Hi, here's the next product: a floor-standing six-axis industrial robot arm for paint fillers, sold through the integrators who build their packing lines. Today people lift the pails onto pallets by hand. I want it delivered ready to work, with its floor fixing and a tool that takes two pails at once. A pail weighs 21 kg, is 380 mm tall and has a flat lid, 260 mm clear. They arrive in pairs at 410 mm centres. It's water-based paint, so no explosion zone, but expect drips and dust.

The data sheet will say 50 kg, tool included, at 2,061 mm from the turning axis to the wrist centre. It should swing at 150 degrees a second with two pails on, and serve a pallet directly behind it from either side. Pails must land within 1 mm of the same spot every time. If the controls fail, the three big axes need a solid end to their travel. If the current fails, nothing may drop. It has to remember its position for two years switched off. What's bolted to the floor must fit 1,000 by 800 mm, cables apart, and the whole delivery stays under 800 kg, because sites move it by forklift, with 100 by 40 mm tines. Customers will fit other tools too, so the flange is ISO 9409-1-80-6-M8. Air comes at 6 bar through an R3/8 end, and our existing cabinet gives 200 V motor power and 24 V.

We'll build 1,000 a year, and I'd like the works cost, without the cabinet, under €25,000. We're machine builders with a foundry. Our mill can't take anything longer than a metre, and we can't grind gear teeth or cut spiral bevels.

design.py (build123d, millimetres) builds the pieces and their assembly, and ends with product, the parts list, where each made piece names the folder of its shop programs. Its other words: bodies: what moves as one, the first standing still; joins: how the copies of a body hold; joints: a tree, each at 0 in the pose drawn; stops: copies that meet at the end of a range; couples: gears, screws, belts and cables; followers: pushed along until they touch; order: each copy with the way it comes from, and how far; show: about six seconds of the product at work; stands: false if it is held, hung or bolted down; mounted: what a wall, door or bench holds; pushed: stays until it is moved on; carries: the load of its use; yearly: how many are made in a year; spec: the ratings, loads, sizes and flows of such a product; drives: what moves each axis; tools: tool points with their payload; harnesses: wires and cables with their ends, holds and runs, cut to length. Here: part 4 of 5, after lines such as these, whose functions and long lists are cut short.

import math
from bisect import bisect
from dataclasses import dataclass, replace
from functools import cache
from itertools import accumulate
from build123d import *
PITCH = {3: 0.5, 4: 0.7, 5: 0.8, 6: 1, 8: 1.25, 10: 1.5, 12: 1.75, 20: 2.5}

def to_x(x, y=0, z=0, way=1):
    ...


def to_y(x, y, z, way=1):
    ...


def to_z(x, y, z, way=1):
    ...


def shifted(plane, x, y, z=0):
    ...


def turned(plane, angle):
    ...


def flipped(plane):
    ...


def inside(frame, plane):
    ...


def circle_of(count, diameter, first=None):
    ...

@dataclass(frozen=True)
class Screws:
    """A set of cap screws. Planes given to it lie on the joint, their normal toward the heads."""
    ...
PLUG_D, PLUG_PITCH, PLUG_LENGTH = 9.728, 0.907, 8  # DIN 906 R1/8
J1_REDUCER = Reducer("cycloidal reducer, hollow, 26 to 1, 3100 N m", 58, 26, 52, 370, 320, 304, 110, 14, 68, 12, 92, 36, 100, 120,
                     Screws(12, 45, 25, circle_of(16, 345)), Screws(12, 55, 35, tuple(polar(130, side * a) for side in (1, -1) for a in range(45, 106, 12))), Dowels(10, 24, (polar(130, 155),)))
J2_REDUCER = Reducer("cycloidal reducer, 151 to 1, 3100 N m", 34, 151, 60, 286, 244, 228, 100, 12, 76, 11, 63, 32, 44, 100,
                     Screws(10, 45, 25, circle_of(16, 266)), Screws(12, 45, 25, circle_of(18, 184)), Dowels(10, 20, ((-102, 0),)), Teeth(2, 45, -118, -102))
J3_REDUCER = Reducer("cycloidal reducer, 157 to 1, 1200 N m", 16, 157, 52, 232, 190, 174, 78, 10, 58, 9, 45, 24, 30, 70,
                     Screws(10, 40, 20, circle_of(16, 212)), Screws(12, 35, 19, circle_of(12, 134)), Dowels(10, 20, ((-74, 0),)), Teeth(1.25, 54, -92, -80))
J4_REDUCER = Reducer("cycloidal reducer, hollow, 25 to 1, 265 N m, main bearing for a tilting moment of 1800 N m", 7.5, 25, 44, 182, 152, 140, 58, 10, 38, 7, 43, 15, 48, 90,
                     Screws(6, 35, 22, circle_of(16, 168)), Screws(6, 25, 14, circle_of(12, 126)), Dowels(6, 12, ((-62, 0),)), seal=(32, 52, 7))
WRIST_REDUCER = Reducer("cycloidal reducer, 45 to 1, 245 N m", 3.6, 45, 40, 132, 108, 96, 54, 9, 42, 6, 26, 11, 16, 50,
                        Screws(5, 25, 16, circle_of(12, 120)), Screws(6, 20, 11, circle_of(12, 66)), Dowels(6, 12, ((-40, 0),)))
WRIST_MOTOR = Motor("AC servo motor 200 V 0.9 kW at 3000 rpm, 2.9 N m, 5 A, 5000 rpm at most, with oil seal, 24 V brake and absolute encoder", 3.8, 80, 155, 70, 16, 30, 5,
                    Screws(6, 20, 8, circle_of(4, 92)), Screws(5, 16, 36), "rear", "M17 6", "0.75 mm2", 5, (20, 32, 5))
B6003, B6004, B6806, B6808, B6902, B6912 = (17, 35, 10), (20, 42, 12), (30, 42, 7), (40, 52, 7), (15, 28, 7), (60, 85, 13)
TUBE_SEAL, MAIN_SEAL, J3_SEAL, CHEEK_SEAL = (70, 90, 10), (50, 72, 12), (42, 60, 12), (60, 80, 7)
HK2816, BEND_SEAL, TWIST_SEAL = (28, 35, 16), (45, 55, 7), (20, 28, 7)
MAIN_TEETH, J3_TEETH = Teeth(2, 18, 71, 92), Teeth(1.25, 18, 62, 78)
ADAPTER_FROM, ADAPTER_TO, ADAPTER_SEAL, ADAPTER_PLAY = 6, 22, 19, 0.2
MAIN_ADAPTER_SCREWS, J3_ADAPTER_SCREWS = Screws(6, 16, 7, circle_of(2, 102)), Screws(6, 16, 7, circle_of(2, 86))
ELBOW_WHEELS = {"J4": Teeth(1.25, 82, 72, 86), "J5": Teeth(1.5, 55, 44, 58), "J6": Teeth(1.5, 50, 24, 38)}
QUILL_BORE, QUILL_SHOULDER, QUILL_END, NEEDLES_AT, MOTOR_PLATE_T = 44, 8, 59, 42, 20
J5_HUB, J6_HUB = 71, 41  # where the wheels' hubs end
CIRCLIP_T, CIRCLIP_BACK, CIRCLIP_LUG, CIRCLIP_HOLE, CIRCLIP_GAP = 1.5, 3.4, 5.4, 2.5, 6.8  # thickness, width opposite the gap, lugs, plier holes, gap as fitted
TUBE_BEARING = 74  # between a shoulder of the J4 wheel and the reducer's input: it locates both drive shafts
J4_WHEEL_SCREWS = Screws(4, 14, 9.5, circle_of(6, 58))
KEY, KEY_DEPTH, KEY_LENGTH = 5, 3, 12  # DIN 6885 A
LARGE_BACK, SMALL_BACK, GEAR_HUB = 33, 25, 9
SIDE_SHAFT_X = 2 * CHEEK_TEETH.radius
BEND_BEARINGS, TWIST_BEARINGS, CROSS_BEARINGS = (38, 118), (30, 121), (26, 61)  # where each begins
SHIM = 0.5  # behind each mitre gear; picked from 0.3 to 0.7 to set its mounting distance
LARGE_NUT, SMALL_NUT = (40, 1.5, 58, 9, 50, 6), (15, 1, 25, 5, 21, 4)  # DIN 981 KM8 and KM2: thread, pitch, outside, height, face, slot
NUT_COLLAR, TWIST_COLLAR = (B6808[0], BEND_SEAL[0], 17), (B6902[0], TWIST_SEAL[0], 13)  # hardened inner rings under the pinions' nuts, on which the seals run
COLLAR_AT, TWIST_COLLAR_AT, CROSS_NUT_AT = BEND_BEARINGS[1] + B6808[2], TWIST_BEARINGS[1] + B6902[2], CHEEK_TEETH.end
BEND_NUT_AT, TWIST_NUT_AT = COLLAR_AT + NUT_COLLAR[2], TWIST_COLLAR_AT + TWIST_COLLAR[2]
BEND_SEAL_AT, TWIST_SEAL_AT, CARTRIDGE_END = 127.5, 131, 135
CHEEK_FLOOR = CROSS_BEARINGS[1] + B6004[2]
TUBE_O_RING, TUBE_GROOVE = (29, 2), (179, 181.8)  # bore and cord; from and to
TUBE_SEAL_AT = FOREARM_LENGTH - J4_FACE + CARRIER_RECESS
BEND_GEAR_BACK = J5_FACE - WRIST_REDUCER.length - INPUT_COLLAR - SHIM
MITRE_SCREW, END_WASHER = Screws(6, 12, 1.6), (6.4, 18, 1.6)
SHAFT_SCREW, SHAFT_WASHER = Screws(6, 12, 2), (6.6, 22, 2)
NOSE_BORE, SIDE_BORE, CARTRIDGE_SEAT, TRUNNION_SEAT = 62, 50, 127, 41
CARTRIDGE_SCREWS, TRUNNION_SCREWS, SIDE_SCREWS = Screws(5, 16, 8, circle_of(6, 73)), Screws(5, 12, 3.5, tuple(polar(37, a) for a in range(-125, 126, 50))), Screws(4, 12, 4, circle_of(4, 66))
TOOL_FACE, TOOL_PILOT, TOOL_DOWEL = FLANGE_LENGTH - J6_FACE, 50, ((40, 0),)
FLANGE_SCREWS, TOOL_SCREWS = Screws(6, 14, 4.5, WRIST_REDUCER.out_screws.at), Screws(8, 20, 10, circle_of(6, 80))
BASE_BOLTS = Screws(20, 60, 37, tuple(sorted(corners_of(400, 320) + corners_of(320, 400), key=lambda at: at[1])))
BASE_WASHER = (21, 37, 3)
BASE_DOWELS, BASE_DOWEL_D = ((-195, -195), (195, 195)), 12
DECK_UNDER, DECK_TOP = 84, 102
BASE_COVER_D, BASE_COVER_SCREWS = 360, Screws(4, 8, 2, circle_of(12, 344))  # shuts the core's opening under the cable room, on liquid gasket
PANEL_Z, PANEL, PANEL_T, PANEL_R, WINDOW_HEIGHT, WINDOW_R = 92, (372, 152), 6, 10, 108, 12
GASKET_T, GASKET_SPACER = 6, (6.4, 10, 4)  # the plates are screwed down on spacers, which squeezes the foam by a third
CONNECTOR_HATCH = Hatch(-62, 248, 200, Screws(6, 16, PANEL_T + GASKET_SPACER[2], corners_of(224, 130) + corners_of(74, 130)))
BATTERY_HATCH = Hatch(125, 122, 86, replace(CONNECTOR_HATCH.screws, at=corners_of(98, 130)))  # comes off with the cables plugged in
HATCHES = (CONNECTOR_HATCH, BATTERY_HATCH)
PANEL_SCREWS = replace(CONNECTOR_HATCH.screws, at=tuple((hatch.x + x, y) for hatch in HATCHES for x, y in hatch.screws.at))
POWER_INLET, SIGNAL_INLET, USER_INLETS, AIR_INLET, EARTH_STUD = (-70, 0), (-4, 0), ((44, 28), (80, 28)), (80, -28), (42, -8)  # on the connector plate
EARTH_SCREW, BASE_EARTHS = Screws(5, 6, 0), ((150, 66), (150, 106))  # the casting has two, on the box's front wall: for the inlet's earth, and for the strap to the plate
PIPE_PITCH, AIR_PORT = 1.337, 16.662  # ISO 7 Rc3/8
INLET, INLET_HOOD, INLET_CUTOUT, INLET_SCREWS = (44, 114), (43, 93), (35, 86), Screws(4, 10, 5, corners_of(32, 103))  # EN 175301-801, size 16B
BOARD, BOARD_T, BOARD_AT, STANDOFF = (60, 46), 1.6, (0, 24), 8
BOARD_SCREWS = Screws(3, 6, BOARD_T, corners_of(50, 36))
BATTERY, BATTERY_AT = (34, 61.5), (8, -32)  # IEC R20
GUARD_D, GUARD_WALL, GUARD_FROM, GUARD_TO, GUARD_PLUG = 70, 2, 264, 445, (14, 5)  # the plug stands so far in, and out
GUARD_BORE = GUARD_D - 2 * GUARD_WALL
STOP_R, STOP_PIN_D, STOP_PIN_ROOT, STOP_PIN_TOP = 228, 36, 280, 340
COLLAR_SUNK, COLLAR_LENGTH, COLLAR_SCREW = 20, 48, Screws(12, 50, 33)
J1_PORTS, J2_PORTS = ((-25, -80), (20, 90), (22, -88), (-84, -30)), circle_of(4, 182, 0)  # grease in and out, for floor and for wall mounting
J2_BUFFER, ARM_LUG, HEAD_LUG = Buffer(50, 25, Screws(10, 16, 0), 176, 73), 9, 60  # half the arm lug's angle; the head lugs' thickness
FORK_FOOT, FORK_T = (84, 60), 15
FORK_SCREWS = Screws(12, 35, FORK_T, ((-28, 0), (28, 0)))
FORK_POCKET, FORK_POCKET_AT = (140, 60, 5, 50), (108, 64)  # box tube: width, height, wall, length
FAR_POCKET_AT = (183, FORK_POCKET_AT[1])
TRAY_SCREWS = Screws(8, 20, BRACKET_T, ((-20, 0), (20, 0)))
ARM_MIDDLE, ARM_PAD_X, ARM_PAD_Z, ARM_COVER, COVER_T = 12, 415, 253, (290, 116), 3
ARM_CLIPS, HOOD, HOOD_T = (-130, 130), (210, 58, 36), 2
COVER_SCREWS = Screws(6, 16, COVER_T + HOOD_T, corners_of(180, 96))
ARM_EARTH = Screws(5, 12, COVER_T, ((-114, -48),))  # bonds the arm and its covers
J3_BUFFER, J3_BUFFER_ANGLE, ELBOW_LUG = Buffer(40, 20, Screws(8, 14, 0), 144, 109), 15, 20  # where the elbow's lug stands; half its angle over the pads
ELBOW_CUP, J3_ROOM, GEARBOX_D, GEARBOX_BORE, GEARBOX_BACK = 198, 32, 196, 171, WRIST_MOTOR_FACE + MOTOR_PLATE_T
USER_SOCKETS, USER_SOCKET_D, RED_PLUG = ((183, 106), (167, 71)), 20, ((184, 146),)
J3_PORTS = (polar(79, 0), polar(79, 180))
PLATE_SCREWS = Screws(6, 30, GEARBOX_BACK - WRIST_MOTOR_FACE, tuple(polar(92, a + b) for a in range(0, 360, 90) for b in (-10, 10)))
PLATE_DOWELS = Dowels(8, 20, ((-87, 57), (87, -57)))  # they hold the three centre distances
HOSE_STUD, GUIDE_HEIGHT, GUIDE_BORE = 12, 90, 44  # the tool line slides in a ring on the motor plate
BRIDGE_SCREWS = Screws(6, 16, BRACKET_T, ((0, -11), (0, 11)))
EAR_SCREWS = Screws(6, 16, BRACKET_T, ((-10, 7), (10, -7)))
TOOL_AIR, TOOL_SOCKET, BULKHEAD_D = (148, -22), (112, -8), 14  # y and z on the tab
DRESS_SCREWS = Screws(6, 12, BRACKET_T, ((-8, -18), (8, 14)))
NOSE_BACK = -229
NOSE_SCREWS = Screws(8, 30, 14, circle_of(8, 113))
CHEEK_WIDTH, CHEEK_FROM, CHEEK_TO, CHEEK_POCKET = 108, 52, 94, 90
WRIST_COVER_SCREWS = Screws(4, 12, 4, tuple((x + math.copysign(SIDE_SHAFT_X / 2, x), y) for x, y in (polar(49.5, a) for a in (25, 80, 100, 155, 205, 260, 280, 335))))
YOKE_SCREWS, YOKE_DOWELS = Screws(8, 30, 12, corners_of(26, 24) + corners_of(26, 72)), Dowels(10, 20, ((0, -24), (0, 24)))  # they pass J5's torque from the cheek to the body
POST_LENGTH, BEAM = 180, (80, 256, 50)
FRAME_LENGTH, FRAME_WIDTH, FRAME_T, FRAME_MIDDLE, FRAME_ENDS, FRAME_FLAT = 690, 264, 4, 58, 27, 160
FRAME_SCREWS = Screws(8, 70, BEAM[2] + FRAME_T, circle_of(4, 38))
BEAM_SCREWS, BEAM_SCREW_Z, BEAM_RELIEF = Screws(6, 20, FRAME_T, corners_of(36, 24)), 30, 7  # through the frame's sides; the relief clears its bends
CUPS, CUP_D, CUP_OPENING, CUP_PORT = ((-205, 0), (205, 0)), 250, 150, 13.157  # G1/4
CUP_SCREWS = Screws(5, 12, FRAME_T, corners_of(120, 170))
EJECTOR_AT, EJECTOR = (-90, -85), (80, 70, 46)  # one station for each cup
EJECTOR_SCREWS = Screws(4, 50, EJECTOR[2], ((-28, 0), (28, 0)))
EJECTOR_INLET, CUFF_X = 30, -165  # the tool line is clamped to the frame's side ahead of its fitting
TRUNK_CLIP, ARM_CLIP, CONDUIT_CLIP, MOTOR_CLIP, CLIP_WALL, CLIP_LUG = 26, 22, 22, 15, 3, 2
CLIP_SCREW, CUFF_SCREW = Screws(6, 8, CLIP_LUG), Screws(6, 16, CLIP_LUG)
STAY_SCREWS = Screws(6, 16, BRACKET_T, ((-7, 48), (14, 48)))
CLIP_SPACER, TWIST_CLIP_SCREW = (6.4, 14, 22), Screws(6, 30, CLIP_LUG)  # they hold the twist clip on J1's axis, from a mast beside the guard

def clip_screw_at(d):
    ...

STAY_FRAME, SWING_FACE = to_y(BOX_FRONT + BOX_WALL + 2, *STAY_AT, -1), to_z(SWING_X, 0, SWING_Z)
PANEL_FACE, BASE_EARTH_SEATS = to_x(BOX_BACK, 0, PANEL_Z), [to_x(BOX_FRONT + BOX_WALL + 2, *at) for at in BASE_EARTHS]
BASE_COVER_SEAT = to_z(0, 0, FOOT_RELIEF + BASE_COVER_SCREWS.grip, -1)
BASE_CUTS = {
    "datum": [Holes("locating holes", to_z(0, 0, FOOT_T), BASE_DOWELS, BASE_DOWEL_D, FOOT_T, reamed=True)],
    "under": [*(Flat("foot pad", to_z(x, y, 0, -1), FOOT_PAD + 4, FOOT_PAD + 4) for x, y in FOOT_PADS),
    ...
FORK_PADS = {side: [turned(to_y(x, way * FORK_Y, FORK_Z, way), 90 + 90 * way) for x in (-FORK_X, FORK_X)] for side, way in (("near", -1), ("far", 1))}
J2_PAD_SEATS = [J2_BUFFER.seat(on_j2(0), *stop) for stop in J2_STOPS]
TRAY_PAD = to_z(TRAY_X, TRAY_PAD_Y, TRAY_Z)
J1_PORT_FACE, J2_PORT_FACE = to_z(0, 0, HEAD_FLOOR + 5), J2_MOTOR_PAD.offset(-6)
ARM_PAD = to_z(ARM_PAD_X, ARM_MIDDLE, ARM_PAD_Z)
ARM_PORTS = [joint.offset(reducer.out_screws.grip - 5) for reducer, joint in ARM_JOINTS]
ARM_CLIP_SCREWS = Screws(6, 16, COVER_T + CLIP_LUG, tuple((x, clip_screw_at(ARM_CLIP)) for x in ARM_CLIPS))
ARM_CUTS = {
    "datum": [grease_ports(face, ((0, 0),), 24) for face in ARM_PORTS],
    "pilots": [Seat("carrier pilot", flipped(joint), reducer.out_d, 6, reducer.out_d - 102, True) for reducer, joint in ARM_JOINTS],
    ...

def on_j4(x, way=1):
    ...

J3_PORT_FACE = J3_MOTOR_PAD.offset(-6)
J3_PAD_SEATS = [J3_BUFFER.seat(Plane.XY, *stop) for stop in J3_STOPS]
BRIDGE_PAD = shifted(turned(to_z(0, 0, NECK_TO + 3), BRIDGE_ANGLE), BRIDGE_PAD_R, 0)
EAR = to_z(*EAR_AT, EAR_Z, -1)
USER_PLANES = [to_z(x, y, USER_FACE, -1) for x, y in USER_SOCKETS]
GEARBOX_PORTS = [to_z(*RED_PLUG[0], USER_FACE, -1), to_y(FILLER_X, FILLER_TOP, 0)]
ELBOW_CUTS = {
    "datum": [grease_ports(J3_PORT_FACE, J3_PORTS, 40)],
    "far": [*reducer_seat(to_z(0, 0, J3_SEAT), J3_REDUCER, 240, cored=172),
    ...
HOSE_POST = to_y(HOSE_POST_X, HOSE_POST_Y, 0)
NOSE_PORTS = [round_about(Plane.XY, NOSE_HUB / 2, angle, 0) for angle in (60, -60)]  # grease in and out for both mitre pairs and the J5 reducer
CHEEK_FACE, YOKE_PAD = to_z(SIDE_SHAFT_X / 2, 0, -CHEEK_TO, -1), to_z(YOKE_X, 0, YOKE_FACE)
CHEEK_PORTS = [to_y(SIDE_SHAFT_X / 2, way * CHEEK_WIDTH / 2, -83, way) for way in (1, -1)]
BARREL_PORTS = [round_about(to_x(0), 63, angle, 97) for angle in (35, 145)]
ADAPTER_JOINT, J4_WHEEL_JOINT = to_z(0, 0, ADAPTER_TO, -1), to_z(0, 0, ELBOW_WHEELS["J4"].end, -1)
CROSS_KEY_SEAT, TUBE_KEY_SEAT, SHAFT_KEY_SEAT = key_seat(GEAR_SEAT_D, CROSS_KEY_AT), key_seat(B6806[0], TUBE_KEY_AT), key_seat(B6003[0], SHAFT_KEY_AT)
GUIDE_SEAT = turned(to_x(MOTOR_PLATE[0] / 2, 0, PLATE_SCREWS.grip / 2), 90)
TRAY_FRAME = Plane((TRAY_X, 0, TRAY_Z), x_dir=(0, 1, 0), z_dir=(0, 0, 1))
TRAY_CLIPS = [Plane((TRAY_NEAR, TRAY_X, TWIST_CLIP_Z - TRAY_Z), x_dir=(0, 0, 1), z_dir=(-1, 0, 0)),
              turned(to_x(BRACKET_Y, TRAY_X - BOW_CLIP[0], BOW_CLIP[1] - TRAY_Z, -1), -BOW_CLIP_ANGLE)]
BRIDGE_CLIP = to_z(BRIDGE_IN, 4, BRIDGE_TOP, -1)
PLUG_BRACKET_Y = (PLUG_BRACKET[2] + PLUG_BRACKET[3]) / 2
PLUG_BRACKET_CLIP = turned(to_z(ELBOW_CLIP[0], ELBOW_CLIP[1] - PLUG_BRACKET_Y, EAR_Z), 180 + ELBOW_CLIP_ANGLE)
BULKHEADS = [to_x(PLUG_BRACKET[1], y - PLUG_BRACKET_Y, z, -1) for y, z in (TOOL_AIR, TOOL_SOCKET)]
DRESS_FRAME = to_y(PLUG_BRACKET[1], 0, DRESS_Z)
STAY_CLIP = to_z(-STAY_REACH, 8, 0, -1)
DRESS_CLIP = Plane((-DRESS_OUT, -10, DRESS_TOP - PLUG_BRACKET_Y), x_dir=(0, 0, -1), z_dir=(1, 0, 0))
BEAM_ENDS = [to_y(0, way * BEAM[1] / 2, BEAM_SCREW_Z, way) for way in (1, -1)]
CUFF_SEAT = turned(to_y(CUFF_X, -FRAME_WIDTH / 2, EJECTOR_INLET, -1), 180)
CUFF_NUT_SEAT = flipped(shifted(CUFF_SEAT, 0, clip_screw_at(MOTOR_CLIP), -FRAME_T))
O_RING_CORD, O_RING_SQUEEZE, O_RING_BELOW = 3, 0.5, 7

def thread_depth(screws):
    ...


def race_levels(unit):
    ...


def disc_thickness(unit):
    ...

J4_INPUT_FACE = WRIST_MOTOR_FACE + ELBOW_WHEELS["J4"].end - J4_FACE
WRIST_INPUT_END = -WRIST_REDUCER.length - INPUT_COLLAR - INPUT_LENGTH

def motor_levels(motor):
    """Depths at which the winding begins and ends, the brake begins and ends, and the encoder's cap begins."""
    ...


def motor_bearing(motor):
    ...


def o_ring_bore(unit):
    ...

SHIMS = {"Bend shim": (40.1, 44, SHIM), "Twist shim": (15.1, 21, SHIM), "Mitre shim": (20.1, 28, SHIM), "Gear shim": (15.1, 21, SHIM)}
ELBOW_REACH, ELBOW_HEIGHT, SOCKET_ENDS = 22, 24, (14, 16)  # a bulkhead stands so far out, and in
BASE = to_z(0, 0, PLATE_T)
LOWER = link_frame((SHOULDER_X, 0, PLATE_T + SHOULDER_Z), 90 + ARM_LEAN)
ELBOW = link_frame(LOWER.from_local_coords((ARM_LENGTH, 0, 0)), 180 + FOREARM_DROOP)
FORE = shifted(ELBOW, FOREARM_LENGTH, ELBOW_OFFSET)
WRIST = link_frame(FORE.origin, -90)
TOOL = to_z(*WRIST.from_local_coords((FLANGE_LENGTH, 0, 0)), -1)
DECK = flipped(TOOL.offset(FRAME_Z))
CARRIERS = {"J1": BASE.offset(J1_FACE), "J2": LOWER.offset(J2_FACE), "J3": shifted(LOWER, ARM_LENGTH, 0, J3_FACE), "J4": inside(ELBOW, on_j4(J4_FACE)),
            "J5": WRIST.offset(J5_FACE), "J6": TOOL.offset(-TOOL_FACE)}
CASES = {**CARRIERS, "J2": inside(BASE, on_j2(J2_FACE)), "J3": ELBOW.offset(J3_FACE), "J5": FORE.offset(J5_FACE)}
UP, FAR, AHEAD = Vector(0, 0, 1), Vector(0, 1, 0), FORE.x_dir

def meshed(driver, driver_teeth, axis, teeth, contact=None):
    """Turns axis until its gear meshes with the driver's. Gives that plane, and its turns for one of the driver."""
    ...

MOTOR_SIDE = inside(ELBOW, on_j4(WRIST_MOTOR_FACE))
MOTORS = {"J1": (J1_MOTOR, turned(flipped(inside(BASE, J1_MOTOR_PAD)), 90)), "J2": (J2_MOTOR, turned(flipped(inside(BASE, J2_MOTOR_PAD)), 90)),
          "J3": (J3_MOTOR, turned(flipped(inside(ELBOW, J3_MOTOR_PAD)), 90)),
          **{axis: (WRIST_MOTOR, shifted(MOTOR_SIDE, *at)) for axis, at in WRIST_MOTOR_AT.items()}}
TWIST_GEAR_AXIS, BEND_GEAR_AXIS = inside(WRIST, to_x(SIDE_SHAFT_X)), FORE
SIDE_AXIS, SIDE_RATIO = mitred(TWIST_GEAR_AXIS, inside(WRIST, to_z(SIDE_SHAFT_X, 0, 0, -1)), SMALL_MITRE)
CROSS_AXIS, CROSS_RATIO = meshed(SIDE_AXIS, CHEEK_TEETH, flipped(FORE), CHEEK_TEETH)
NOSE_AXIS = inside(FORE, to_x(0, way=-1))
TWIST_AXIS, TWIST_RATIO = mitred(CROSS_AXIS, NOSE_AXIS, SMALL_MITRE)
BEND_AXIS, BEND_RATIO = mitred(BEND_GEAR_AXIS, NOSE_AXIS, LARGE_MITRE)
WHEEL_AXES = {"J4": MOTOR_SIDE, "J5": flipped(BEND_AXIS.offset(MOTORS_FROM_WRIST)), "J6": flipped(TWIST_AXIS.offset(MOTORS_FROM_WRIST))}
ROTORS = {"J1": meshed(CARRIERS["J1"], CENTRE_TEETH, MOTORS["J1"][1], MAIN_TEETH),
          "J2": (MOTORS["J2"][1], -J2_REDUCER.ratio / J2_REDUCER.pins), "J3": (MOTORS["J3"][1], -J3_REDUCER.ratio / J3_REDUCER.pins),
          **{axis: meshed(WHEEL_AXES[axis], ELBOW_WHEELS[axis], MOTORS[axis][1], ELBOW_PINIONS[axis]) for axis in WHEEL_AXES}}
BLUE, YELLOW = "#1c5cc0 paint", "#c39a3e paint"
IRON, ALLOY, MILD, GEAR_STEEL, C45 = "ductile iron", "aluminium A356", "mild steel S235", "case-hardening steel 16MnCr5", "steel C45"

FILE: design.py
MADE = {(IRON, BLUE): ("Base", "Turning head", "Lower arm", "Elbow casing"),  # the casing's notch under the J4 seat is too highly stressed for A356
        (ALLOY, BLUE): ("Forearm", "Wrist housing", "Wrist body", "Wrist cheek", "Wrist cover"),
        (MILD, BLUE): ("Motor plate", "Connector plate", "Battery plate", "Arm cover", "Cable cover", "Harness tray", "Harness bridge", "Plug bracket", "Harness stay", "Conduit bracket",
                       "Base cover", "Cable guard"),
        ("wear steel 450 HB", BLUE): ("Swinging stop",),
        ("alloy steel 42CrMo4", "blackened steel"): ("Stop pin", "Stop collar"),
        (MILD, YELLOW): ("Fork bracket foot", "Fork bracket web", "Far fork web", "Fork pocket"),
        (MILD, "#837b72 paint"): ("Floor plate",),
        (GEAR_STEEL, "ground steel"): ("Main input gear", "J3 input gear", "J4 pinion", "J5 pinion", "J6 pinion", "J4 wheel", "J5 wheel", "J6 wheel",
                                       "Bend pinion", "Bend gear", "Twist pinion", "Mitre shaft", "Twist gear", "Cheek gear"),
        (C45, "bright steel"): ("Main adapter", "J3 adapter", "Cable tube", "Outer drive tube", "Bend cartridge", "Trunnion", "Side cartridge",
                                "Bend spacer", "Twist spacer", "Mitre spacer", "Pinion quill"),
        (C45, "ground steel"): ("Inner drive shaft",),
        (C45, "nickel"): ("Tool flange",),
        ("aluminium 6061-T6", "aluminium"): ("Gripper post", "Gripper beam"),
        ("aluminium 5052-H32", "aluminium"): ("Gripper frame",),
        ("foam", "black rubber"): ("Connector gasket",),  # closed-cell chloroprene
        ("FR4", "green plastic"): ("Battery board",)}
PIECES = {name: {"folder": name.lower().replace(" ", "_"), "material": material, "finish": finish} for (material, finish), names in MADE.items() for name in names}
PLACES, BODIES, JOINS, SPINDLES = {}, {"base": []}, [], []


def thread(male, d, pitch, start, end, at=(0, 0)):
    return {"male": male, "d": d, "pitch": pitch, "from": [*at, start], "to": [*at, end]}


def buy(name, sold_as, material=None, finish=None, grams=None, threads=None):
    entry = {"bought": sold_as, "material": material, "finish": finish, "grams": grams and round(grams, 1), "threads": threads}
    PIECES[name] = {word: value for word, value in entry.items() if value}
    return name


def fit(name, link, *planes):
    """Stands copies of a piece on these planes, as parts of that link, and gives their names."""
    places = PLACES.setdefault(name, [])
    copies = [f"{name}-{len(places) + k + 1}" for k in range(len(planes))]
    places += [plane.location if isinstance(plane, Plane) else plane for plane in planes]
    BODIES.setdefault(link, []).extend(copies)
    return copies


def joined(copies, other, how="press"):
    JOINS.extend([copy, other, how] for copy in copies)
    return copies


def put(copies, way=None, travel=150):
    return {"put": copies} if way is None else {"put": copies, "from": list(way), "travel": travel}


def group(name, way, travel, *group_steps):
    return [{"group": name, "steps": list(group_steps)}, put(["@" + name], way, travel)]


def screwed(name, link, screws, joint, finish=None):
    return put(fit(buy(name, f"ISO4762 M{screws.m}x{screws.length}", finish=finish), link, *screws.places(joint)), joint.z_dir, screws.length + 5)


def by_halves(step):
    """A ring of screws round a tube goes in from one side, then from the other."""
    half = len(step["put"]) // 2
    return {**step, "put": step["put"][:half]}, {**step, "put": step["put"][half:]}


def plugged(link, face, at=((0, 0),), name="Grease plug", finish="zinc steel"):
    buy(name, "taper screw plug DIN906 R1/8, steel, hexagon socket 5", MILD, finish, 3.6, [thread(True, PLUG_D, PLUG_PITCH, 0, -PLUG_LENGTH)])
    return put(fit(name, link, *(shifted(face, *spot) for spot in at)), face.z_dir, 15)


def dowelled(name, link, holder, d, length, floor, at=((0, 0),)):
    return put(joined(fit(buy(name, f"ISO2338 {d}x{length}"), link, *(shifted(floor, *spot) for spot in at)), holder), floor.z_dir, length + 5)


def sealed(name, link, holder, size, plane, way, travel=40):
    buy(name, "rotary shaft seal {} x {} x {}, type A, FKM".format(*size), "rubber FKM", "black rubber", (size[1] ** 2 - size[0] ** 2) * size[2] / 700)
    return put(joined(fit(name, link, plane), holder), way, travel)


def seal_track(name, link, shaft, size, plane):
    buy(name, "hardened inner ring IR {} x {} x {}, plunge-ground for a lip seal".format(*size), "bearing steel", "ground steel", (size[1] ** 2 - size[0] ** 2) * size[2] / 162)
    return put(joined(fit(name, link, plane), shaft), plane.z_dir, 80)


def carrier_dowel(axis, link, carrier, unit):
    pin = unit.dowel
    return dowelled("Head dowel" if axis == "J1" else f"Carrier dowel {pin.d}", link, carrier, pin.d, pin.length, CARRIERS[axis].offset(-pin.length / 2), pin.at)


def padded(name, link, buffer, seat):
    stud = buffer.stud
    buy(name, f"stop buffer {buffer.d} x {buffer.height}, polyurethane 92 Shore A on a steel plate, stud M{stud.m}", "TPU", "black rubber", buffer.d ** 2 * buffer.height / 600,
        [thread(True, stud.m, PITCH[stud.m], 0, -stud.length)])
    return put(fit(name, link, seat), seat.z_dir, 25)


def shimmed(name, link, plane, way, travel):
    bore, outside, t = SHIMS[name]
    buy(name, f"precision shim ring {bore:.0f} x {outside} x {t}, from a set of 0.3 to 0.7", "spring steel", "bright steel", (outside ** 2 - bore ** 2) * t / 162)
    return put(fit(name, link, plane), way, travel)


def keyed(link, shaft, axis, seat):
    plane = inside(axis, seat.plane)
    copies = fit(buy("Parallel key", f"parallel key DIN6885 A {KEY} x {KEY} x {seat.length}, steel C45", C45, "bright steel", seat.length / 6), link, plane)
    return {"put": joined(copies, shaft), "path": [list(plane.z_dir * 4), list(axis.z_dir * 70)]}


def nutted(name, link, size, plane):
    buy(name, "slotted bearing nut DIN981 KM, M{}x{}, {} x {}".format(*size), C45, "bright steel", (size[2] ** 2 - size[0] ** 2) * size[3] / 190, [thread(False, *size[:2], 0, size[3])])
    return put(fit(name, link, plane), plane.z_dir, 80)


def bearing(number, size, plane, shaft, housing, cage=None):
    """A ball bearing; shaft and housing are each a link and, unless that ring slides, the copy that holds it and how."""
    sold_as, grams = "sealed ball bearing {}-2RS C3, {} x {} x {}".format(number, *size), (size[1] ** 2 - size[0] ** 2) * size[2] / 240
    copies = []
    for part, share, (link, *seat) in (("inner ring", 0.35, shaft), ("outer ring", 0.5, housing), ("balls", 0.11, (cage or housing[0],))):
        ring = fit(buy(f"Bearing {number} {part}", sold_as, "bearing steel", "ground steel", share * grams), link, plane)
        copies += joined(ring, *seat) if seat else ring
    return copies


def needle_bearing(link, holder, plane):
    sold_as = "drawn cup needle roller bearing HK2816, {} x {} x {}".format(*HK2816)
    cup, rollers = (fit(buy(f"Needle bearing {part}", sold_as, "bearing steel", "ground steel", 15), link, plane) for part in ("cup", "rollers"))
    return joined(cup, holder) + rollers


def spindle(name, on, axis):
    SPINDLES.append({"name": name, "type": "hinge", "on": on, "moves": name, "at": list(axis.origin), "axis": list(axis.z_dir)})
    return name


def reducer(axis, name, unit, case_link, out_link, input_on=None, input_axis=None):
    """The steps that lay out a reducer and its O-ring."""
    case, carrier, screws, (low, high) = CASES[axis], CARRIERS[axis], unit.out_screws, unit.room
    part = lambda kind, share, finish="ground steel", threads=None: buy(f"{name} reducer {kind}", unit.name, "alloy steel", finish, 1000 * share * unit.kg, threads)
    holes = [thread(False, screws.m, PITCH[screws.m], 0, -thread_depth(screws), at) for at in screws.at]
    copies = [*fit(part("case", 0.27, BLUE), case_link, case), *fit(part("carrier", 0.36, "grey steel", holes), out_link, carrier),
              *fit(part("bearing", 0.015), case_link, *(case.offset(z) for z in race_levels(unit))),
              *fit(part("disc", 0.11), out_link, carrier.offset(low + 0.3), turned(carrier, 180).offset(high - 0.3 - disc_thickness(unit)))]
    cranks = [shifted(carrier, *at) for at in circle_of(3, 2 * unit.crank_r, 0)]
    if unit.planets:
        sun = MAIN_TEETH if axis == "J2" else J3_TEETH
        for k, crank in enumerate(cranks, 1):
            copies += fit(part("crank", 0.04), spindle(f"{axis} crank {k}", out_link, crank), meshed(ROTORS[axis][0], sun, crank, unit.planets)[0])
    else:
        ends = {"J1": None, "J4": [thread(False, 4, PITCH[4], J4_INPUT_FACE, J4_INPUT_FACE + 5.5, at) for at in J4_WHEEL_SCREWS.at]}
        holes = ends.get(axis, [thread(False, MITRE_SCREW.m, PITCH[MITRE_SCREW.m], WRIST_INPUT_END, WRIST_INPUT_END + MITRE_SCREW.length)])
        shaft = Plane(carrier.origin, x_dir=input_axis.x_dir, z_dir=carrier.z_dir)
        copies += fit(part("crank", 0.02), out_link, *cranks) + fit(part("input", {"J1": 0.11, "J4": 0.05}.get(axis, 0.025), threads=holes), spindle(f"{axis} input", input_on, shaft), shaft)
    ring = fit(buy(f"{name} O-ring", f"ORING {o_ring_bore(unit):g}x{O_RING_CORD}"), case_link, case.offset(-unit.seat - O_RING_BELOW))
    return put(copies), {"put": ring, "in_place": "opened"}


def case_screws(axis, link, unit):
    return screwed(f"{axis} case screw", link, unit.case_screws, CASES[axis].offset(-unit.seat))


def motor(axis, name, link, carried=()):
    """A motor's copies."""
    unit, plane = MOTORS[axis]
    part = lambda kind, share, material, finish, threads=None: buy(f"{name} motor {kind}", unit.name, material, finish, 1000 * share * unit.kg, threads)
    chain, screw = [link, *carried, f"{axis} rotor"], unit.gear_screw
    for on, moves in zip(chain, chain[1:]):
        spindle(moves, on, plane)
    seats = zip([*carried, link, link], (-2 - motor_bearing(unit)[2], motor_levels(unit)[2] + 1))
    return [*fit(part("frame", 0.22, "aluminium", "#26262a paint"), link, plane), *fit(part("stator", 0.38, "copper", "copper"), link, plane),
            *fit(part("brake", 0.12, "steel", "zinc steel"), link, plane), *fit(part("encoder", 0.01, "PBT-GF30", "red plastic"), link, plane),
            *(copy for on, z in seats for copy in fit(part("bearing", 0.015, "bearing steel", "ground steel"), on, plane.offset(z))),
            *(fit(part("seal", 0.001, "rubber FKM", "black rubber"), link, plane.offset(4 - unit.seal[2])) if unit.seal else ()),
            *fit(part("rotor", 0.24, "steel", "bright steel", [thread(False, screw.m, PITCH[screw.m], unit.shaft, screw.grip - screw.length - 2)]), chain[-1], ROTORS[axis][0])]


def main_drive(axis, link, size, adapter_screws, seal):
    """Adapter, seal, and the motor with its input gear."""
    (unit, plane), rotor = MOTORS[axis], ROTORS[axis][0]
    seat, out = turned(plane, 90), -plane.z_dir
    adapter = fit(f"{size} adapter", link, seat)
    return [put(adapter, out, 200), screwed(f"{axis} adapter screw", link, adapter_screws, inside(seat, ADAPTER_JOINT)),
            sealed(f"{size} input seal", link, adapter[0], seal, seat.offset(ADAPTER_SEAL - seal[2]), out),
            *group(f"{axis} motor", out, 300, put(motor(axis, axis, link)), put(fit(f"{size} input gear", f"{axis} rotor", rotor), rotor.z_dir, 60),
                   screwed(f"{axis} gear screw", f"{axis} rotor", unit.gear_screw, rotor)),
            screwed(f"{axis} motor screw", link, unit.screws, flipped(plane))]


CLIPS = {}


def clipped(hold, link, seat, d=ARM_CLIP, screw=CLIP_SCREW):
    """A P-clip and its screw; the bundle runs along the seat's x."""
    copy = fit(buy(f"P-clip {d}", f"cushioned steel cable clamp {d} mm, one M6 lug", "zinc steel", "zinc steel", 0.7 * d), link, seat)
    CLIPS[hold] = {"by": copy[0], "at": list(seat.offset(d / 2 + CLIP_WALL).origin), "along": list(seat.x_dir)}
    return put(copy, seat.z_dir, 30), screwed(f"Clip screw {screw.length}", link, screw, shifted(seat, 0, clip_screw_at(d)))


def bulkhead(name, sold_as, finish, link, d, *planes, ports=()):
    return put(fit(buy(name, sold_as, "brass", finish, 2 * d, [thread(True, d, 1, 0, -10), *ports]), link, *planes), planes[0].z_dir, 30)


# ---------------------------------------------------------------- the order of assembly, from the floor out

SWING_AXIS, COLLAR_SEAT = turned(inside(BASE, SWING_FACE), 180), inside(BASE, SWING_FACE.offset(-COLLAR_SUNK))
BASE_STEPS = [
    put(fit("Base", "base", BASE)), plugged("base", inside(BASE, BASE_CUTS["jig"][-1].plane)),
    put(fit("Base cover", "base", inside(BASE, BASE_COVER_SEAT)), -UP, 15), screwed("Base cover screw", "base", BASE_COVER_SCREWS, inside(BASE, BASE_COVER_SEAT)),
    put(fit("Swinging stop", "swinging stop", SWING_AXIS), UP, 40), put(fit("Stop collar", "base", COLLAR_SEAT), UP, 50), screwed("Collar screw", "base", COLLAR_SCREW, COLLAR_SEAT),
    sealed("Tube seal", "base", "Base-1", TUBE_SEAL, BASE.offset(DECK_TOP - 11), UP),
    *group("J1 reducer", UP, 150, *reducer("J1", "J1", J1_REDUCER, "base", "head", "head", CARRIERS["J1"])), case_screws("J1", "base", J1_REDUCER)]

HEAD_STEPS = [
    carrier_dowel("J1", "head", "J1 reducer carrier-1", J1_REDUCER),
    *group("head", UP, 200, put(fit("Turning head", "head", BASE)), put(joined(fit("Cable tube", "head", BASE), "Turning head-1"), -UP),
           put(joined(fit("Stop pin", "head", shifted(BASE, -STOP_R, 0)), "Turning head-1"), -UP, 140)),
    screwed("J1 carrier screw", "head", J1_REDUCER.out_screws, CARRIERS["J1"]),
    plugged("head", inside(BASE, J1_PORT_FACE), J1_PORTS), plugged("head", inside(BASE, J2_PORT_FACE), J2_PORTS),
    *main_drive("J1", "head", "Main", MAIN_ADAPTER_SCREWS, MAIN_SEAL),
    *group("J2 reducer", FAR, 300, *reducer("J2", "J2", J2_REDUCER, "head", "lower arm")), case_screws("J2", "head", J2_REDUCER),
    *main_drive("J2", "head", "Main", MAIN_ADAPTER_SCREWS, MAIN_SEAL), *(padded("Stop pad", "head", J2_BUFFER, inside(BASE, seat)) for seat in J2_PAD_SEATS)]

ARM_STEPS = [carrier_dowel("J2", "lower arm", "J2 reducer carrier-1", J2_REDUCER), put(fit("Lower arm", "lower arm", LOWER), FAR),
             screwed("J2 carrier screw", "lower arm", J2_REDUCER.out_screws, CARRIERS["J2"]), *(plugged("lower arm", inside(LOWER, face)) for face in ARM_PORTS)]

BEND, TWIST, CROSS, SIDE = spindle("bend shaft", "forearm", BEND_AXIS), spindle("twist shaft", spindle("twist cage", "bend shaft", TWIST_AXIS), TWIST_AXIS), \
    spindle("cross shaft", spindle("cross cage", "forearm", CROSS_AXIS), CROSS_AXIS), spindle("side shaft", "wrist", SIDE_AXIS)

SHAFT_END = flipped(WHEEL_AXES["J6"].offset(ELBOW_WHEELS["J6"].start))
SHAFT_SPACER = (B6003[0], 24, ELBOW_WHEELS["J5"].start - J6_HUB)
# On the bench, the free end of the tube, then of the shaft, stands on the press's anvil while its bearings and wheel go on, so that no ball takes the force.
GEARBOX_STEPS = [
    sealed("Drive tube seal", "forearm", "J4 reducer carrier-1", J4_REDUCER.seal, NOSE_AXIS.offset(TUBE_SEAL_AT), AHEAD), put(fit("Outer drive tube", BEND, BEND_AXIS), AHEAD, 110),
    put(bearing(6806, B6806, MOTOR_SIDE.offset(TUBE_BEARING), (BEND, "Outer drive tube-1"), ("J4 input", "J4 wheel-1", "glue")), -AHEAD, 40),
    put(fit("J4 wheel", "J4 input", MOTOR_SIDE), -AHEAD, 50), screwed("J4 wheel screw", "J4 input", J4_WHEEL_SCREWS, inside(MOTOR_SIDE, J4_WHEEL_JOINT)),
    put(fit(buy("Tube spacer", "bearing spacer for an inner ring, 30 x 34 x 3", C45, "bright steel", 5), BEND, MOTOR_SIDE.offset(J5_HUB)), -AHEAD, 40),
    keyed(BEND, "Outer drive tube-1", BEND_AXIS, TUBE_KEY_SEAT), put(joined(fit("J5 wheel", BEND, WHEEL_AXES["J5"]), "Outer drive tube-1"), -AHEAD, 40),
    put(bearing(6003, B6003, MOTOR_SIDE.offset(ELBOW_WHEELS["J5"].start), (TWIST,), (BEND, "J5 wheel-1")), -AHEAD, 30),
    put(joined(fit(buy("Bore circlip", "bore circlip DIN 472 35 x 1.5, groove 37 x 1.6", "spring steel", "blackened spring steel", 3.3), BEND,
                   MOTOR_SIDE.offset(ELBOW_WHEELS["J5"].start - CIRCLIP_T)), "J5 wheel-1", "snap"), -AHEAD, 30),
    put(fit("Inner drive shaft", TWIST, TWIST_AXIS), AHEAD, 650),
    put(fit(buy("Shaft spacer", "bearing spacer for an inner ring, 17 x 24 x 3", C45, "bright steel", 5), TWIST, MOTOR_SIDE.offset(J6_HUB)), -AHEAD, 50),
    keyed(TWIST, "Inner drive shaft-1", TWIST_AXIS, SHAFT_KEY_SEAT), put(joined(fit("J6 wheel", TWIST, WHEEL_AXES["J6"]), "Inner drive shaft-1"), -AHEAD, 50),
    put(fit(buy("Shaft washer", "large washer ISO7094 M6", MILD, "zinc steel", 5), TWIST, SHAFT_END), -AHEAD, 30), screwed("Shaft end screw", TWIST, SHAFT_SCREW, SHAFT_END),
    {"put": fit(buy("Drive tube O-ring", "ORING {}x{}".format(*TUBE_O_RING)), BEND, BEND_AXIS.offset(sum(TUBE_GROOVE) / 2)), "in_place": "opened"}]

ELBOW_STEPS = [
    *group("elbow", -FAR, 100, put(fit("Elbow casing", "elbow", ELBOW)),
           *group("J3 reducer", FAR, 100, *reducer("J3", "J3", J3_REDUCER, "elbow", "lower arm")), case_screws("J3", "elbow", J3_REDUCER),
           plugged("elbow", inside(ELBOW, J3_PORT_FACE), J3_PORTS), *main_drive("J3", "elbow", "J3", J3_ADAPTER_SCREWS, J3_SEAL),
           *group("J4 reducer", AHEAD, 150, *reducer("J4", "J4", J4_REDUCER, "elbow", "forearm", "elbow", MOTOR_SIDE), *GEARBOX_STEPS), case_screws("J4", "elbow", J4_REDUCER),
           *(padded("Elbow stop pad", "elbow", J3_BUFFER, inside(ELBOW, seat)) for seat in J3_PAD_SEATS), carrier_dowel("J3", "lower arm", "J3 reducer carrier-1", J3_REDUCER),
           plugged("elbow", inside(ELBOW, GEARBOX_PORTS[0]), name="Grease inlet plug", finish="red paint"), plugged("elbow", inside(ELBOW, GEARBOX_PORTS[1])),
           bulkhead("User socket", "circular panel feed-through M20x1, 12 pins, socket with cap outside, M12 plug inside", "black plastic", "elbow", USER_SOCKET_D, *(inside(ELBOW, face) for face in USER_PLANES))),
    screwed("J3 carrier screw", "lower arm", J3_REDUCER.out_screws, CARRIERS["J3"])]


def mitre_shaft(link, axis, housing, housing_link, seat, cage=None):
    """A short mitre shaft on two bearings in its housing."""
    shaft = fit("Mitre shaft", link, axis)
    ring = lambda z, balls: put(bearing(6004, B6004, axis.offset(z), (link, shaft[0]), (housing_link, f"{housing}-1", "glue"), balls), axis.z_dir, 90)
    return (put(shaft), shimmed("Mitre shim", link, axis.offset(CROSS_BEARINGS[0] - SHIM), axis.z_dir, 90),
            ring(CROSS_BEARINGS[0], cage), put(fit("Mitre spacer", link, axis), axis.z_dir, 90), put(fit(housing, housing_link, seat), axis.z_dir, 90),
            ring(CROSS_BEARINGS[1], cage), keyed(link, shaft[0], axis, CROSS_KEY_SEAT))


def wrist_reducer(axis, case_link, out_link, gear, gear_axis, back):
    """A wrist reducer with the mitre gear on its input."""
    link, face = f"{axis} input", flipped(gear_axis.offset(back - GEAR_HUB))
    unit, o_ring = reducer(axis, "Wrist", WRIST_REDUCER, case_link, out_link, case_link, gear_axis)
    return [*group(f"{axis} reducer", gear_axis.z_dir, 80, unit, o_ring, shimmed("Gear shim", link, gear_axis.offset(back), face.z_dir, 30),
                   put(joined(fit(gear, link, gear_axis), unit["put"][-1]), face.z_dir, 30),
                   put(fit(buy("Gear washer", "large washer DIN9021 M6", MILD, "zinc steel", 2.8), link, face), face.z_dir, 30),
                   screwed(f"{axis} gear screw", link, MITRE_SCREW, face)), case_screws(axis, case_link, WRIST_REDUCER)]


def bend_bearing(z):
    return put(bearing(6808, B6808, BEND_AXIS.offset(z), (BEND, "Bend pinion-1"), ("forearm", "Bend cartridge-1", "glue")), -AHEAD, 160)


def twist_bearing(z):
    return put(bearing(6902, B6902, TWIST_AXIS.offset(z), (TWIST, "Twist pinion-1"), (BEND, "Bend pinion-1", "glue"), "twist cage"), -AHEAD, 190)


PINION_STEPS = [
    put(fit("Bend pinion", BEND, BEND_AXIS)), shimmed("Bend shim", BEND, BEND_AXIS.offset(BEND_BEARINGS[0] - SHIM), -AHEAD, 160),
    bend_bearing(BEND_BEARINGS[0]), put(fit("Bend spacer", BEND, BEND_AXIS), -AHEAD, 160),
    put(fit("Bend cartridge", "forearm", NOSE_AXIS), -AHEAD, 160), bend_bearing(BEND_BEARINGS[1]),
    sealed("Bend seal", "forearm", "Bend cartridge-1", BEND_SEAL, flipped(NOSE_AXIS.offset(BEND_SEAL_AT + BEND_SEAL[2])), -AHEAD, 80),
    seal_track("Nut collar", BEND, "Bend pinion-1", NUT_COLLAR, BEND_AXIS.offset(COLLAR_AT)), nutted("Large bearing nut", BEND, LARGE_NUT, BEND_AXIS.offset(BEND_NUT_AT)),
    *group("twist pinion", AHEAD, 200, put(fit("Twist pinion", TWIST, TWIST_AXIS)), shimmed("Twist shim", TWIST, TWIST_AXIS.offset(TWIST_BEARINGS[0] - SHIM), -AHEAD, 190),
           twist_bearing(TWIST_BEARINGS[0]), put(fit("Twist spacer", TWIST, TWIST_AXIS), -AHEAD, 190)),
    twist_bearing(TWIST_BEARINGS[1]), sealed("Twist seal", BEND, "Bend pinion-1", TWIST_SEAL, flipped(BEND_AXIS.offset(TWIST_SEAL_AT + TWIST_SEAL[2])), -AHEAD, 80),
    seal_track("Twist collar", TWIST, "Twist pinion-1", TWIST_COLLAR, TWIST_AXIS.offset(TWIST_COLLAR_AT)), nutted("Small bearing nut", TWIST, SMALL_NUT, TWIST_AXIS.offset(TWIST_NUT_AT))]

SIDE_SEAT, WRIST_COVER_FACE = inside(WRIST, to_z(SIDE_SHAFT_X, 0, 0, -1)), inside(WRIST, CHEEK_FACE)
WRIST_STEPS = [
    put(fit("Wrist housing", "forearm", FORE)), *group("cross shaft", -FAR, 80, *mitre_shaft(CROSS, CROSS_AXIS, "Trunnion", "forearm", flipped(FORE), "cross cage")),
    screwed("Trunnion screw", "forearm", TRUNNION_SCREWS, flipped(FORE).offset(TRUNNION_SEAT)), *group("wrist pinions", -AHEAD, 260, *PINION_STEPS),
    screwed("Cartridge screw", "forearm", CARTRIDGE_SCREWS, NOSE_AXIS.offset(CARTRIDGE_SEAT)), *(plugged("forearm", inside(FORE, port)) for port in NOSE_PORTS),
    *wrist_reducer("J5", "forearm", "wrist", "Bend gear", BEND_GEAR_AXIS, BEND_GEAR_BACK),
    *group("wrist body", -FAR, 220, put(fit("Wrist body", "wrist", WRIST)), sealed("Cheek seal", "wrist", "Wrist body-1", CHEEK_SEAL, flipped(WRIST).offset(CHEEK_FROM + 0.5), -FAR),
           put(bearing(6912, B6912, flipped(WRIST).offset(CHEEK_FLOOR - B6912[2]), ("forearm",), ("wrist", "Wrist body-1")), -FAR, 50),
           *group("side shaft", -FAR, 100, *mitre_shaft(SIDE, SIDE_AXIS, "Side cartridge", "wrist", SIDE_SEAT)),
           screwed("Side cartridge screw", "wrist", SIDE_SCREWS, SIDE_SEAT.offset(CHEEK_FLOOR)), *(plugged("wrist", inside(WRIST, port)) for port in (*CHEEK_PORTS, *BARREL_PORTS))),
    *(step for link, axis in ((CROSS, CROSS_AXIS), (SIDE, SIDE_AXIS))
      for step in (put(fit("Cheek gear", link, axis), -FAR, 40), nutted("Small bearing nut", link, SMALL_NUT, axis.offset(CROSS_NUT_AT)))),
    put(fit("Wrist cover", "wrist", WRIST_COVER_FACE), -FAR, 30), screwed("Wrist cover screw", "wrist", WRIST_COVER_SCREWS, WRIST_COVER_FACE),
    *wrist_reducer("J6", "wrist", "tool", "Twist gear", TWIST_GEAR_AXIS, SMALL_BACK),
    carrier_dowel("J5", "wrist", "Wrist reducer carrier-1", WRIST_REDUCER), carrier_dowel("J6", "tool", "Wrist reducer carrier-2", WRIST_REDUCER),
    dowelled("Wrist dowel", "wrist", "Wrist body-1", YOKE_DOWELS.d, YOKE_DOWELS.length, inside(WRIST, YOKE_PAD).offset(-YOKE_DOWELS.length / 2), YOKE_DOWELS.at),
    put(fit("Wrist cheek", "wrist", WRIST), FAR, 40),
    screwed("J5 carrier screw", "wrist", WRIST_REDUCER.out_screws, CARRIERS["J5"]), screwed("Cheek screw", "wrist", YOKE_SCREWS, inside(WRIST, YOKE_PAD)),
    put(fit("Tool flange", "tool", CARRIERS["J6"]), -UP, 30), screwed("Flange screw", "tool", FLANGE_SCREWS, CARRIERS["J6"])]


def wrist_motor(axis, carried=()):
    """It goes in, and comes out again, alone and with its pinion on."""
    plane, rotor = MOTORS[axis][1], ROTORS[axis][0]
    return [*group(f"{axis} motor", -AHEAD, 95, put(motor(axis, "Wrist", "elbow", carried)), put(fit(f"{axis} pinion", f"{axis} rotor", rotor), AHEAD, 50),
                   screwed("Pinion screw", f"{axis} rotor", WRIST_MOTOR.gear_screw, rotor)), screwed("Wrist motor screw", "elbow", WRIST_MOTOR.screws, flipped(plane))]


FOREARM_STEPS = [
    carrier_dowel("J4", "forearm", "J4 reducer carrier-1", J4_REDUCER), put(fit("Forearm", "forearm", CARRIERS["J4"]), AHEAD, 530),
    *by_halves(screwed("J4 carrier screw", "forearm", J4_REDUCER.out_screws, CARRIERS["J4"])),
    *group("wrist", AHEAD, 100, *WRIST_STEPS), *by_halves(screwed("Wrist housing screw", "forearm", NOSE_SCREWS, NOSE_AXIS.offset(-NOSE_BACK))),
    dowelled("Motor plate dowel", "elbow", "Elbow casing-1", PLATE_DOWELS.d, PLATE_DOWELS.length, inside(ELBOW, ELBOW_CUTS["back"][-1].plane).offset(-PLATE_DOWELS.length / 2), ELBOW_CUTS["back"][-1].at),
    *group("motor plate", -AHEAD, 70, put(fit("Motor plate", "elbow", MOTOR_SIDE)), put(joined(fit("Pinion quill", "elbow", MOTORS["J4"][1]), "Motor plate-1"), -AHEAD, 65),
           put(needle_bearing("elbow", "Pinion quill-1", MOTORS["J4"][1].offset(NEEDLES_AT)), AHEAD, 25)),
    screwed("Motor plate screw", "elbow", PLATE_SCREWS, inside(ELBOW, on_j4(GEARBOX_BACK, -1))),
    *wrist_motor("J4"), *wrist_motor("J5", ["J5 rotor with J4"]), *wrist_motor("J6", ["J6 rotor with J4", "J6 rotor with J5"])]

TRAY, COVER, BRIDGE, PLUG_PLATE = inside(BASE, TRAY_FRAME), inside(LOWER, ARM_PAD), inside(ELBOW, BRIDGE_PAD), shifted(ELBOW, 0, PLUG_BRACKET_Y)
PANEL_SEAT, STAY, DRESS = inside(BASE, PANEL_FACE), inside(BASE, STAY_FRAME), inside(PLUG_PLATE, DRESS_FRAME)
OUTSIDE, BATTERY_OUTSIDE = (shifted(PANEL_SEAT, hatch.x, 0, hatch.screws.grip) for hatch in HATCHES)
INLETS, USER_INLET_SEATS = ([shifted(OUTSIDE, *at) for at in places] for places in ((POWER_INLET, SIGNAL_INLET), USER_INLETS))
BOARD_SEAT, BATTERY_SEAT, EARTH_SEAT = (turned(flipped(shifted(plate, *at, -PANEL_T)), 180)
                                        for plate, at in ((BATTERY_OUTSIDE, BOARD_AT), (BATTERY_OUTSIDE, BATTERY_AT), (OUTSIDE, EARTH_STUD)))
FRAME_EARTHS = [inside(BASE, seat) for seat in BASE_EARTH_SEATS]
TWIST_CLIP_SEAT = inside(TRAY, TRAY_CLIPS[0])
# The power inlet's modules hold contacts 1 to 8 of 40 A and 9 to 48 of 16 A, the encoder inlet's 48 of 10 A.
# Their frame has two earth contacts besides, which close first and open last: PE for 10 mm2, and PE2 for 2.5 mm2. The hoods are plugged on site
HEAVY_DUTY = "modular heavy-duty connector size 16B, 48 crimp contacts and two leading earth contacts, 500 V, up to 40 A, bulkhead housing and hood with levers"
LARGE_CONTACTS, SMALL_CONTACTS, SMALL_CONTACT_AMPS = range(1, 9), range(9, 49), 16
HARNESS_STEPS = [
    put(joined(fit("Cable guard", "head", BASE), "Cable tube-1", "glue"), UP, 360),
    put(fit("Harness tray", "head", TRAY), FAR, 300), screwed("Tray screw", "head", TRAY_SCREWS, inside(BASE, TRAY_PAD)),
    put(fit("Arm cover", "lower arm", COVER), FAR, 30), screwed("Arm earth screw", "lower arm", ARM_EARTH, COVER),
    put(fit("Harness bridge", "elbow", BRIDGE), FAR, 20), screwed("Bridge screw", "elbow", BRIDGE_SCREWS, BRIDGE),
    put(fit("Plug bracket", "elbow", PLUG_PLATE), -AHEAD, 60), screwed("Plug bracket screw", "elbow", EAR_SCREWS, inside(ELBOW, EAR)),
    bulkhead("Tool air elbow", "push-in bulkhead elbow M14x1, 8 mm tube, 10 bar", "nickel", "elbow", BULKHEAD_D, inside(PLUG_PLATE, BULKHEADS[0])),
    bulkhead("Tool socket", "circular connector M12 A, 8 pins, panel feed-through M14x1, 30 V, 2 A", "nickel", "elbow", BULKHEAD_D, inside(PLUG_PLATE, BULKHEADS[1])),
    # The finished harness is laid here; then its clips are closed round it.
    {"group": "stay", "steps": [put(fit("Harness stay", "base", STAY)), *clipped("base", "base", inside(STAY, STAY_CLIP), TRUNK_CLIP)]},
    {"put": ["@stay"], "path": [[92, 0, 0], [0, 0, 20], [200, 0, 0]]}, screwed("Stay screw", "base", STAY_SCREWS, inside(STAY, to_x(0))),
    {"put": joined(fit(buy("Guard plug", f"split cable sealing plug for a {GUARD_BORE} mm bore and a {TRUNK_CLIP} mm bundle", "rubber NBR", "black rubber", 65), "head", BASE.offset(GUARD_TO)), "Cable guard-1"),
     "in_place": "opened"},
    put(fit(buy("Clip spacer", "steel spacer {} x {} x {}".format(*CLIP_SPACER), MILD, "zinc steel", 21), "head", shifted(TWIST_CLIP_SEAT, 0, clip_screw_at(TRUNK_CLIP))), UP, 40),
    *clipped("twist", "head", TWIST_CLIP_SEAT.offset(CLIP_SPACER[2]), TRUNK_CLIP, TWIST_CLIP_SCREW), *clipped("tray", "head", inside(TRAY, TRAY_CLIPS[1])),
    *(step for hold, x in zip(("arm foot", "arm top"), ARM_CLIPS) for step in clipped(hold, "lower arm", shifted(COVER, x, 0, COVER_T), screw=Screws(6, ARM_CLIP_SCREWS.length, CLIP_LUG))),
    *clipped("bridge", "elbow", inside(BRIDGE, BRIDGE_CLIP)), *clipped("elbow", "elbow", inside(PLUG_PLATE, PLUG_BRACKET_CLIP), MOTOR_CLIP),
    *(screwed("Earth screw", "base", EARTH_SCREW, seat) for seat in FRAME_EARTHS), put(fit("Connector gasket", "base", PANEL_SEAT), OUTSIDE.z_dir, 20),
    put(fit(buy("Gasket spacer", "steel spacer {} x {} x {}".format(*GASKET_SPACER), MILD, "zinc steel", 1.5), "base", *(shifted(PANEL_SEAT, *at) for at in PANEL_SCREWS.at)), OUTSIDE.z_dir, 20),
    *group("connector plate", OUTSIDE.z_dir, 60, put(fit("Connector plate", "base", OUTSIDE.offset(-PANEL_T))),
           *(step for seat in INLETS for step in (
               put(fit(buy("Inlet", HEAVY_DUTY, "aluminium", "light grey paint", 280), "base", seat) + fit(buy("Inlet plug", HEAVY_DUTY, "aluminium", "light grey paint", 320), "base", seat), seat.z_dir, 40),
               screwed("Inlet screw", "base", INLET_SCREWS, seat))),
           bulkhead("User inlet", "circular panel feed-through M20x1, 12 pins, plug with cap outside, M12 socket inside", "nickel", "base", USER_SOCKET_D, *USER_INLET_SEATS),
           bulkhead("Air inlet", "bulkhead coupling M20x1, Rc3/8 female to 8 mm tube", "nickel", "base", USER_SOCKET_D, shifted(OUTSIDE, *AIR_INLET),
                    ports=[thread(False, AIR_PORT, PIPE_PITCH, SOCKET_ENDS[0], 3)]),
           screwed("Earth screw", "base", EARTH_SCREW, EARTH_SEAT)),
    screwed("Plate screw", "base", CONNECTOR_HATCH.screws, shifted(PANEL_SEAT, CONNECTOR_HATCH.x, 0)),
    *group("battery plate", OUTSIDE.z_dir, 60, put(fit("Battery plate", "base", BATTERY_OUTSIDE.offset(-PANEL_T))),
           put(fit(buy("Standoff", f"brass board pillar M3 x {STANDOFF}, with stud", "brass", "brass", 2,
                       [thread(True, 3, PITCH[3], 0, -6), thread(False, 3, PITCH[3], STANDOFF, 2)]), "base", *(shifted(BOARD_SEAT, *at) for at in BOARD_SCREWS.at)), BOARD_SEAT.z_dir, 15),
           put(fit("Battery board", "base", BOARD_SEAT.offset(STANDOFF)), BOARD_SEAT.z_dir, 20), screwed("Board screw", "base", BOARD_SCREWS, BOARD_SEAT.offset(STANDOFF)),
           *clipped("battery", "base", BATTERY_SEAT, BATTERY[0]),
           put(joined(fit(buy("Battery", "lithium thionyl chloride primary cell 3.6 V 19 Ah, size D, sleeved, with leads", "steel", "purple plastic", 100), "base", BATTERY_SEAT),
                      CLIPS["battery"]["by"], "clamp"), -BATTERY_SEAT.x_dir, 45)),
    screwed("Plate screw", "base", BATTERY_HATCH.screws, shifted(PANEL_SEAT, BATTERY_HATCH.x, 0)),
    put(fit("Cable cover", "lower arm", turned(COVER, 90).offset(COVER_T)), FAR, 50), screwed("Cover screw", "lower arm", COVER_SCREWS, COVER)]


def fork_bracket(label, face, name, pocket_at):
    """Foot, web and pocket are MIG welded, painted, and screwed to the head."""
    web = Plane(face.from_local_coords((FORK_T / 2, 0, FORK_T)), x_dir=face.z_dir, z_dir=-face.x_dir)
    plate = fit(name, "head", web)
    return [*group(f"fork bracket {label}", face.z_dir, 120, put(plate), put(joined(fit("Fork pocket", "head", shifted(web, *pocket_at, FORK_T / 2)), plate[0], "weld"), web.z_dir, 60),
                   put(joined(fit("Fork bracket foot", "head", face), plate[0], "weld"), -face.z_dir, 30)), screwed("Fork bracket screw", "head", FORK_SCREWS, face, "zinc steel")]


EJECTOR_SEAT = shifted(DECK, *EJECTOR_AT)
EJECTOR_ELBOW = turned(inside(EJECTOR_SEAT, to_y(0, -EJECTOR[1] / 2, EJECTOR_INLET, -1)), 180)
CUP_SEATS = [shifted(DECK, *at, -FRAME_T) for at in CUPS]
CUP_FITTINGS = [turned(shifted(DECK, *at), angle) for at, angle in zip(CUPS, (0, 180))]
SITE_STEPS = [
    *group("floor plate", -UP, 60, put(fit("Floor plate", "base", Plane.XY)), dowelled("Base dowel", "base", "Floor plate-1", BASE_DOWEL_D, 50, BASE.offset(-20), BASE_DOWELS)),
    *by_halves(put(fit(buy("Base washer", "ISO7089 M20"), "base", *(shifted(BASE, *at, BASE_BOLTS.grip - BASE_WASHER[2]) for at in BASE_BOLTS.at)), UP, 20)),
    *by_halves(screwed("Base bolt", "base", BASE_BOLTS, BASE)),
    *(step for side, *web in (("near", "Fork bracket web", FORK_POCKET_AT), ("far", "Far fork web", FAR_POCKET_AT))
      for k, face in enumerate(FORK_PADS[side], 1) for step in fork_bracket(f"{side} {k}", inside(BASE, face), *web)),
    put(fit("Conduit bracket", "elbow", DRESS), -AHEAD, 30), screwed("Conduit bracket screw", "elbow", DRESS_SCREWS, inside(DRESS, to_x(0, way=-1))),
    put(fit(buy("Hose clamp", "conduit clamp 21 mm on an M8 stud", "zinc steel", "zinc steel", 150, [thread(True, 8, PITCH[8], 0, -HOSE_STUD)]), "forearm", inside(FORE, HOSE_POST)), FORE.y_dir, 20),
    put(fit(buy("Hose guide", f"conduit guide ring {GUIDE_BORE} mm on a steel post, M8", "steel", "blackened steel", 130, [thread(True, 8, PITCH[8], 0, -HOSE_STUD)]), "elbow", inside(MOTOR_SIDE, GUIDE_SEAT)), ELBOW.y_dir, 20),
    dowelled("Tool dowel", "tool", "Tool flange-1", 8, 16, TOOL.offset(-8), TOOL_DOWEL), put(fit("Gripper post", "tool", TOOL), -UP, 30), screwed("Post screw", "tool", TOOL_SCREWS, TOOL),
    put(fit("Gripper beam", "tool", DECK), -UP, 30), put(fit("Gripper frame", "tool", turned(DECK, 90).offset(-FRAME_T)), -UP, 80),
    screwed("Frame screw", "tool", FRAME_SCREWS, TOOL.offset(POST_LENGTH)), *(screwed("Beam screw", "tool", BEAM_SCREWS, inside(DECK, end)) for end in BEAM_ENDS),
    put(fit(buy("Suction cup", "flat vacuum suction plate 250 mm, aluminium with a grey nitrile lip, G1/4 port, four M5, 1950 N at -0.6 bar", "aluminium", "aluminium", 820,
                [thread(False, CUP_PORT, PIPE_PITCH, FRAME_T, -5), *(thread(False, CUP_SCREWS.m, PITCH[CUP_SCREWS.m], 0, -thread_depth(CUP_SCREWS), at) for at in CUP_SCREWS.at)]),
            "tool", *CUP_SEATS), -UP, 30), *(screwed("Cup screw", "tool", CUP_SCREWS, seat) for seat in CUP_SEATS),
    put(fit(buy("Cup fitting", "push-in elbow G1/4, 6 mm tube, swivelling", "brass", "nickel", 30, [thread(True, CUP_PORT, PIPE_PITCH, 0, -8)]), "tool", *CUP_FITTINGS), UP, 80),
    put(fit(buy("Ejector", "block of two independent vacuum ejectors, 6 bar, one G1/4 inlet, one M12 8-pin plug; each with its own 6 mm vacuum port, "
                "24 V supply valve (normally open), blow-off valve, non-return valve and vacuum switch", "aluminium", "aluminium", 480,
                [{"male": False, "d": CUP_PORT, "pitch": PIPE_PITCH, "from": [0, -EJECTOR[1] / 2, EJECTOR_INLET], "to": [0, 10 - EJECTOR[1] / 2, EJECTOR_INLET]}]), "tool", EJECTOR_SEAT), UP, 70),
    screwed("Ejector screw", "tool", EJECTOR_SCREWS, EJECTOR_SEAT),
    put(fit(buy("Ejector elbow", "long push-in elbow G1/4, 8 mm tube, swivelling, 10 bar", "brass", "nickel", 30, [thread(True, CUP_PORT, PIPE_PITCH, 0, -8)]), "tool", EJECTOR_ELBOW), -FAR, 30),
    *clipped("dress", "elbow", inside(DRESS, DRESS_CLIP), CONDUIT_CLIP), *clipped("cuff", "tool", inside(DECK, CUFF_SEAT), MOTOR_CLIP, CUFF_SCREW),
    put(fit(buy("Clip nut", "ISO4032 M6"), "tool", inside(DECK, CUFF_NUT_SEAT)), FAR, 15)]

# ---------------------------------------------------------------- wiring, inside the covers
# The six amplifiers, the brake outputs and the stop chain stand in the controller's own cabinet. Its stop button opens two
# contactors ahead of the amplifiers and drops the brake supply, so that the springs shut all six brakes. Each rail is fused there.
#   200 V, three phases   amplifiers 1 to 6, by the power cable: J1 26 A and J2 32 A on 10 mm2 and 40 A contacts, J3 12 A on 2.5 mm2, J4 to J6 5 A on 0.75 mm2
#   24 V, 4.8 A           brake outputs 1 to 6, by the power cable: 0.8 A to each brake on 0.5 mm2
#   5 V, 0.9 A            encoder inputs 1 to 6, by the encoder cable: 0.15 A and a screened data pair to each encoder
#   3.6 V, 0.6 mA         the lithium cell, by the battery board and a pair of each encoder's screened cable: keeps the encoders' turn counts for 3.6 years with the cabinet off
#   24 V, 1 A, and 6 bar  the user's 23 wires, earth and air line: the air and eight wires go on to the ejectors (24 V, 0 V; suck, blow off and vacuum reached for each cup)
#   earth                 by the power inlet's leading contacts: on 10 mm2 to the base, with a strap on to the connector plate, and on 2.5 mm2 to the lower arm; and with its phases to each motor
# Every wire is fine-stranded and insulated for 600 V. Through J1 they lie loose and greased, shut in by base, tube and guard, so that each twists alone over 400 mm of the axis;
# silicone seals them in the guard's plug, and from there on they run in a closed polyurethane sleeve, which is their second insulation. Every end is a plug, a ring or a push-in fitting, so the harness is changed whole.

USER_WIRES, AIR_HOSE, VACUUM_HOSE = (8, 7, 8), 8, 6
INLET_AMPS = (40, 10)
PHASES = (("U", "red"), ("V", "white"), ("W", "black"))
ENCODER_CORES = (("{} +5V", "red", 0.15), ("{} 0V", "black", 0.15), ("{} DATA+", "blue", 0.02), ("{} DATA-", "white", 0.02), ("BACKUP", "orange", 0.001), ("GND", "brown", 0.001),
                 ("{} SCREEN", "grey", 0))  # three twisted pairs, and the screen's drain wire


def wire_end(on, by, mouth, **more):
    return {"on": on, "by": by, "at": list(mouth.origin), "out": list(mouth.z_dir), "row": list(mouth.x_dir), **more}
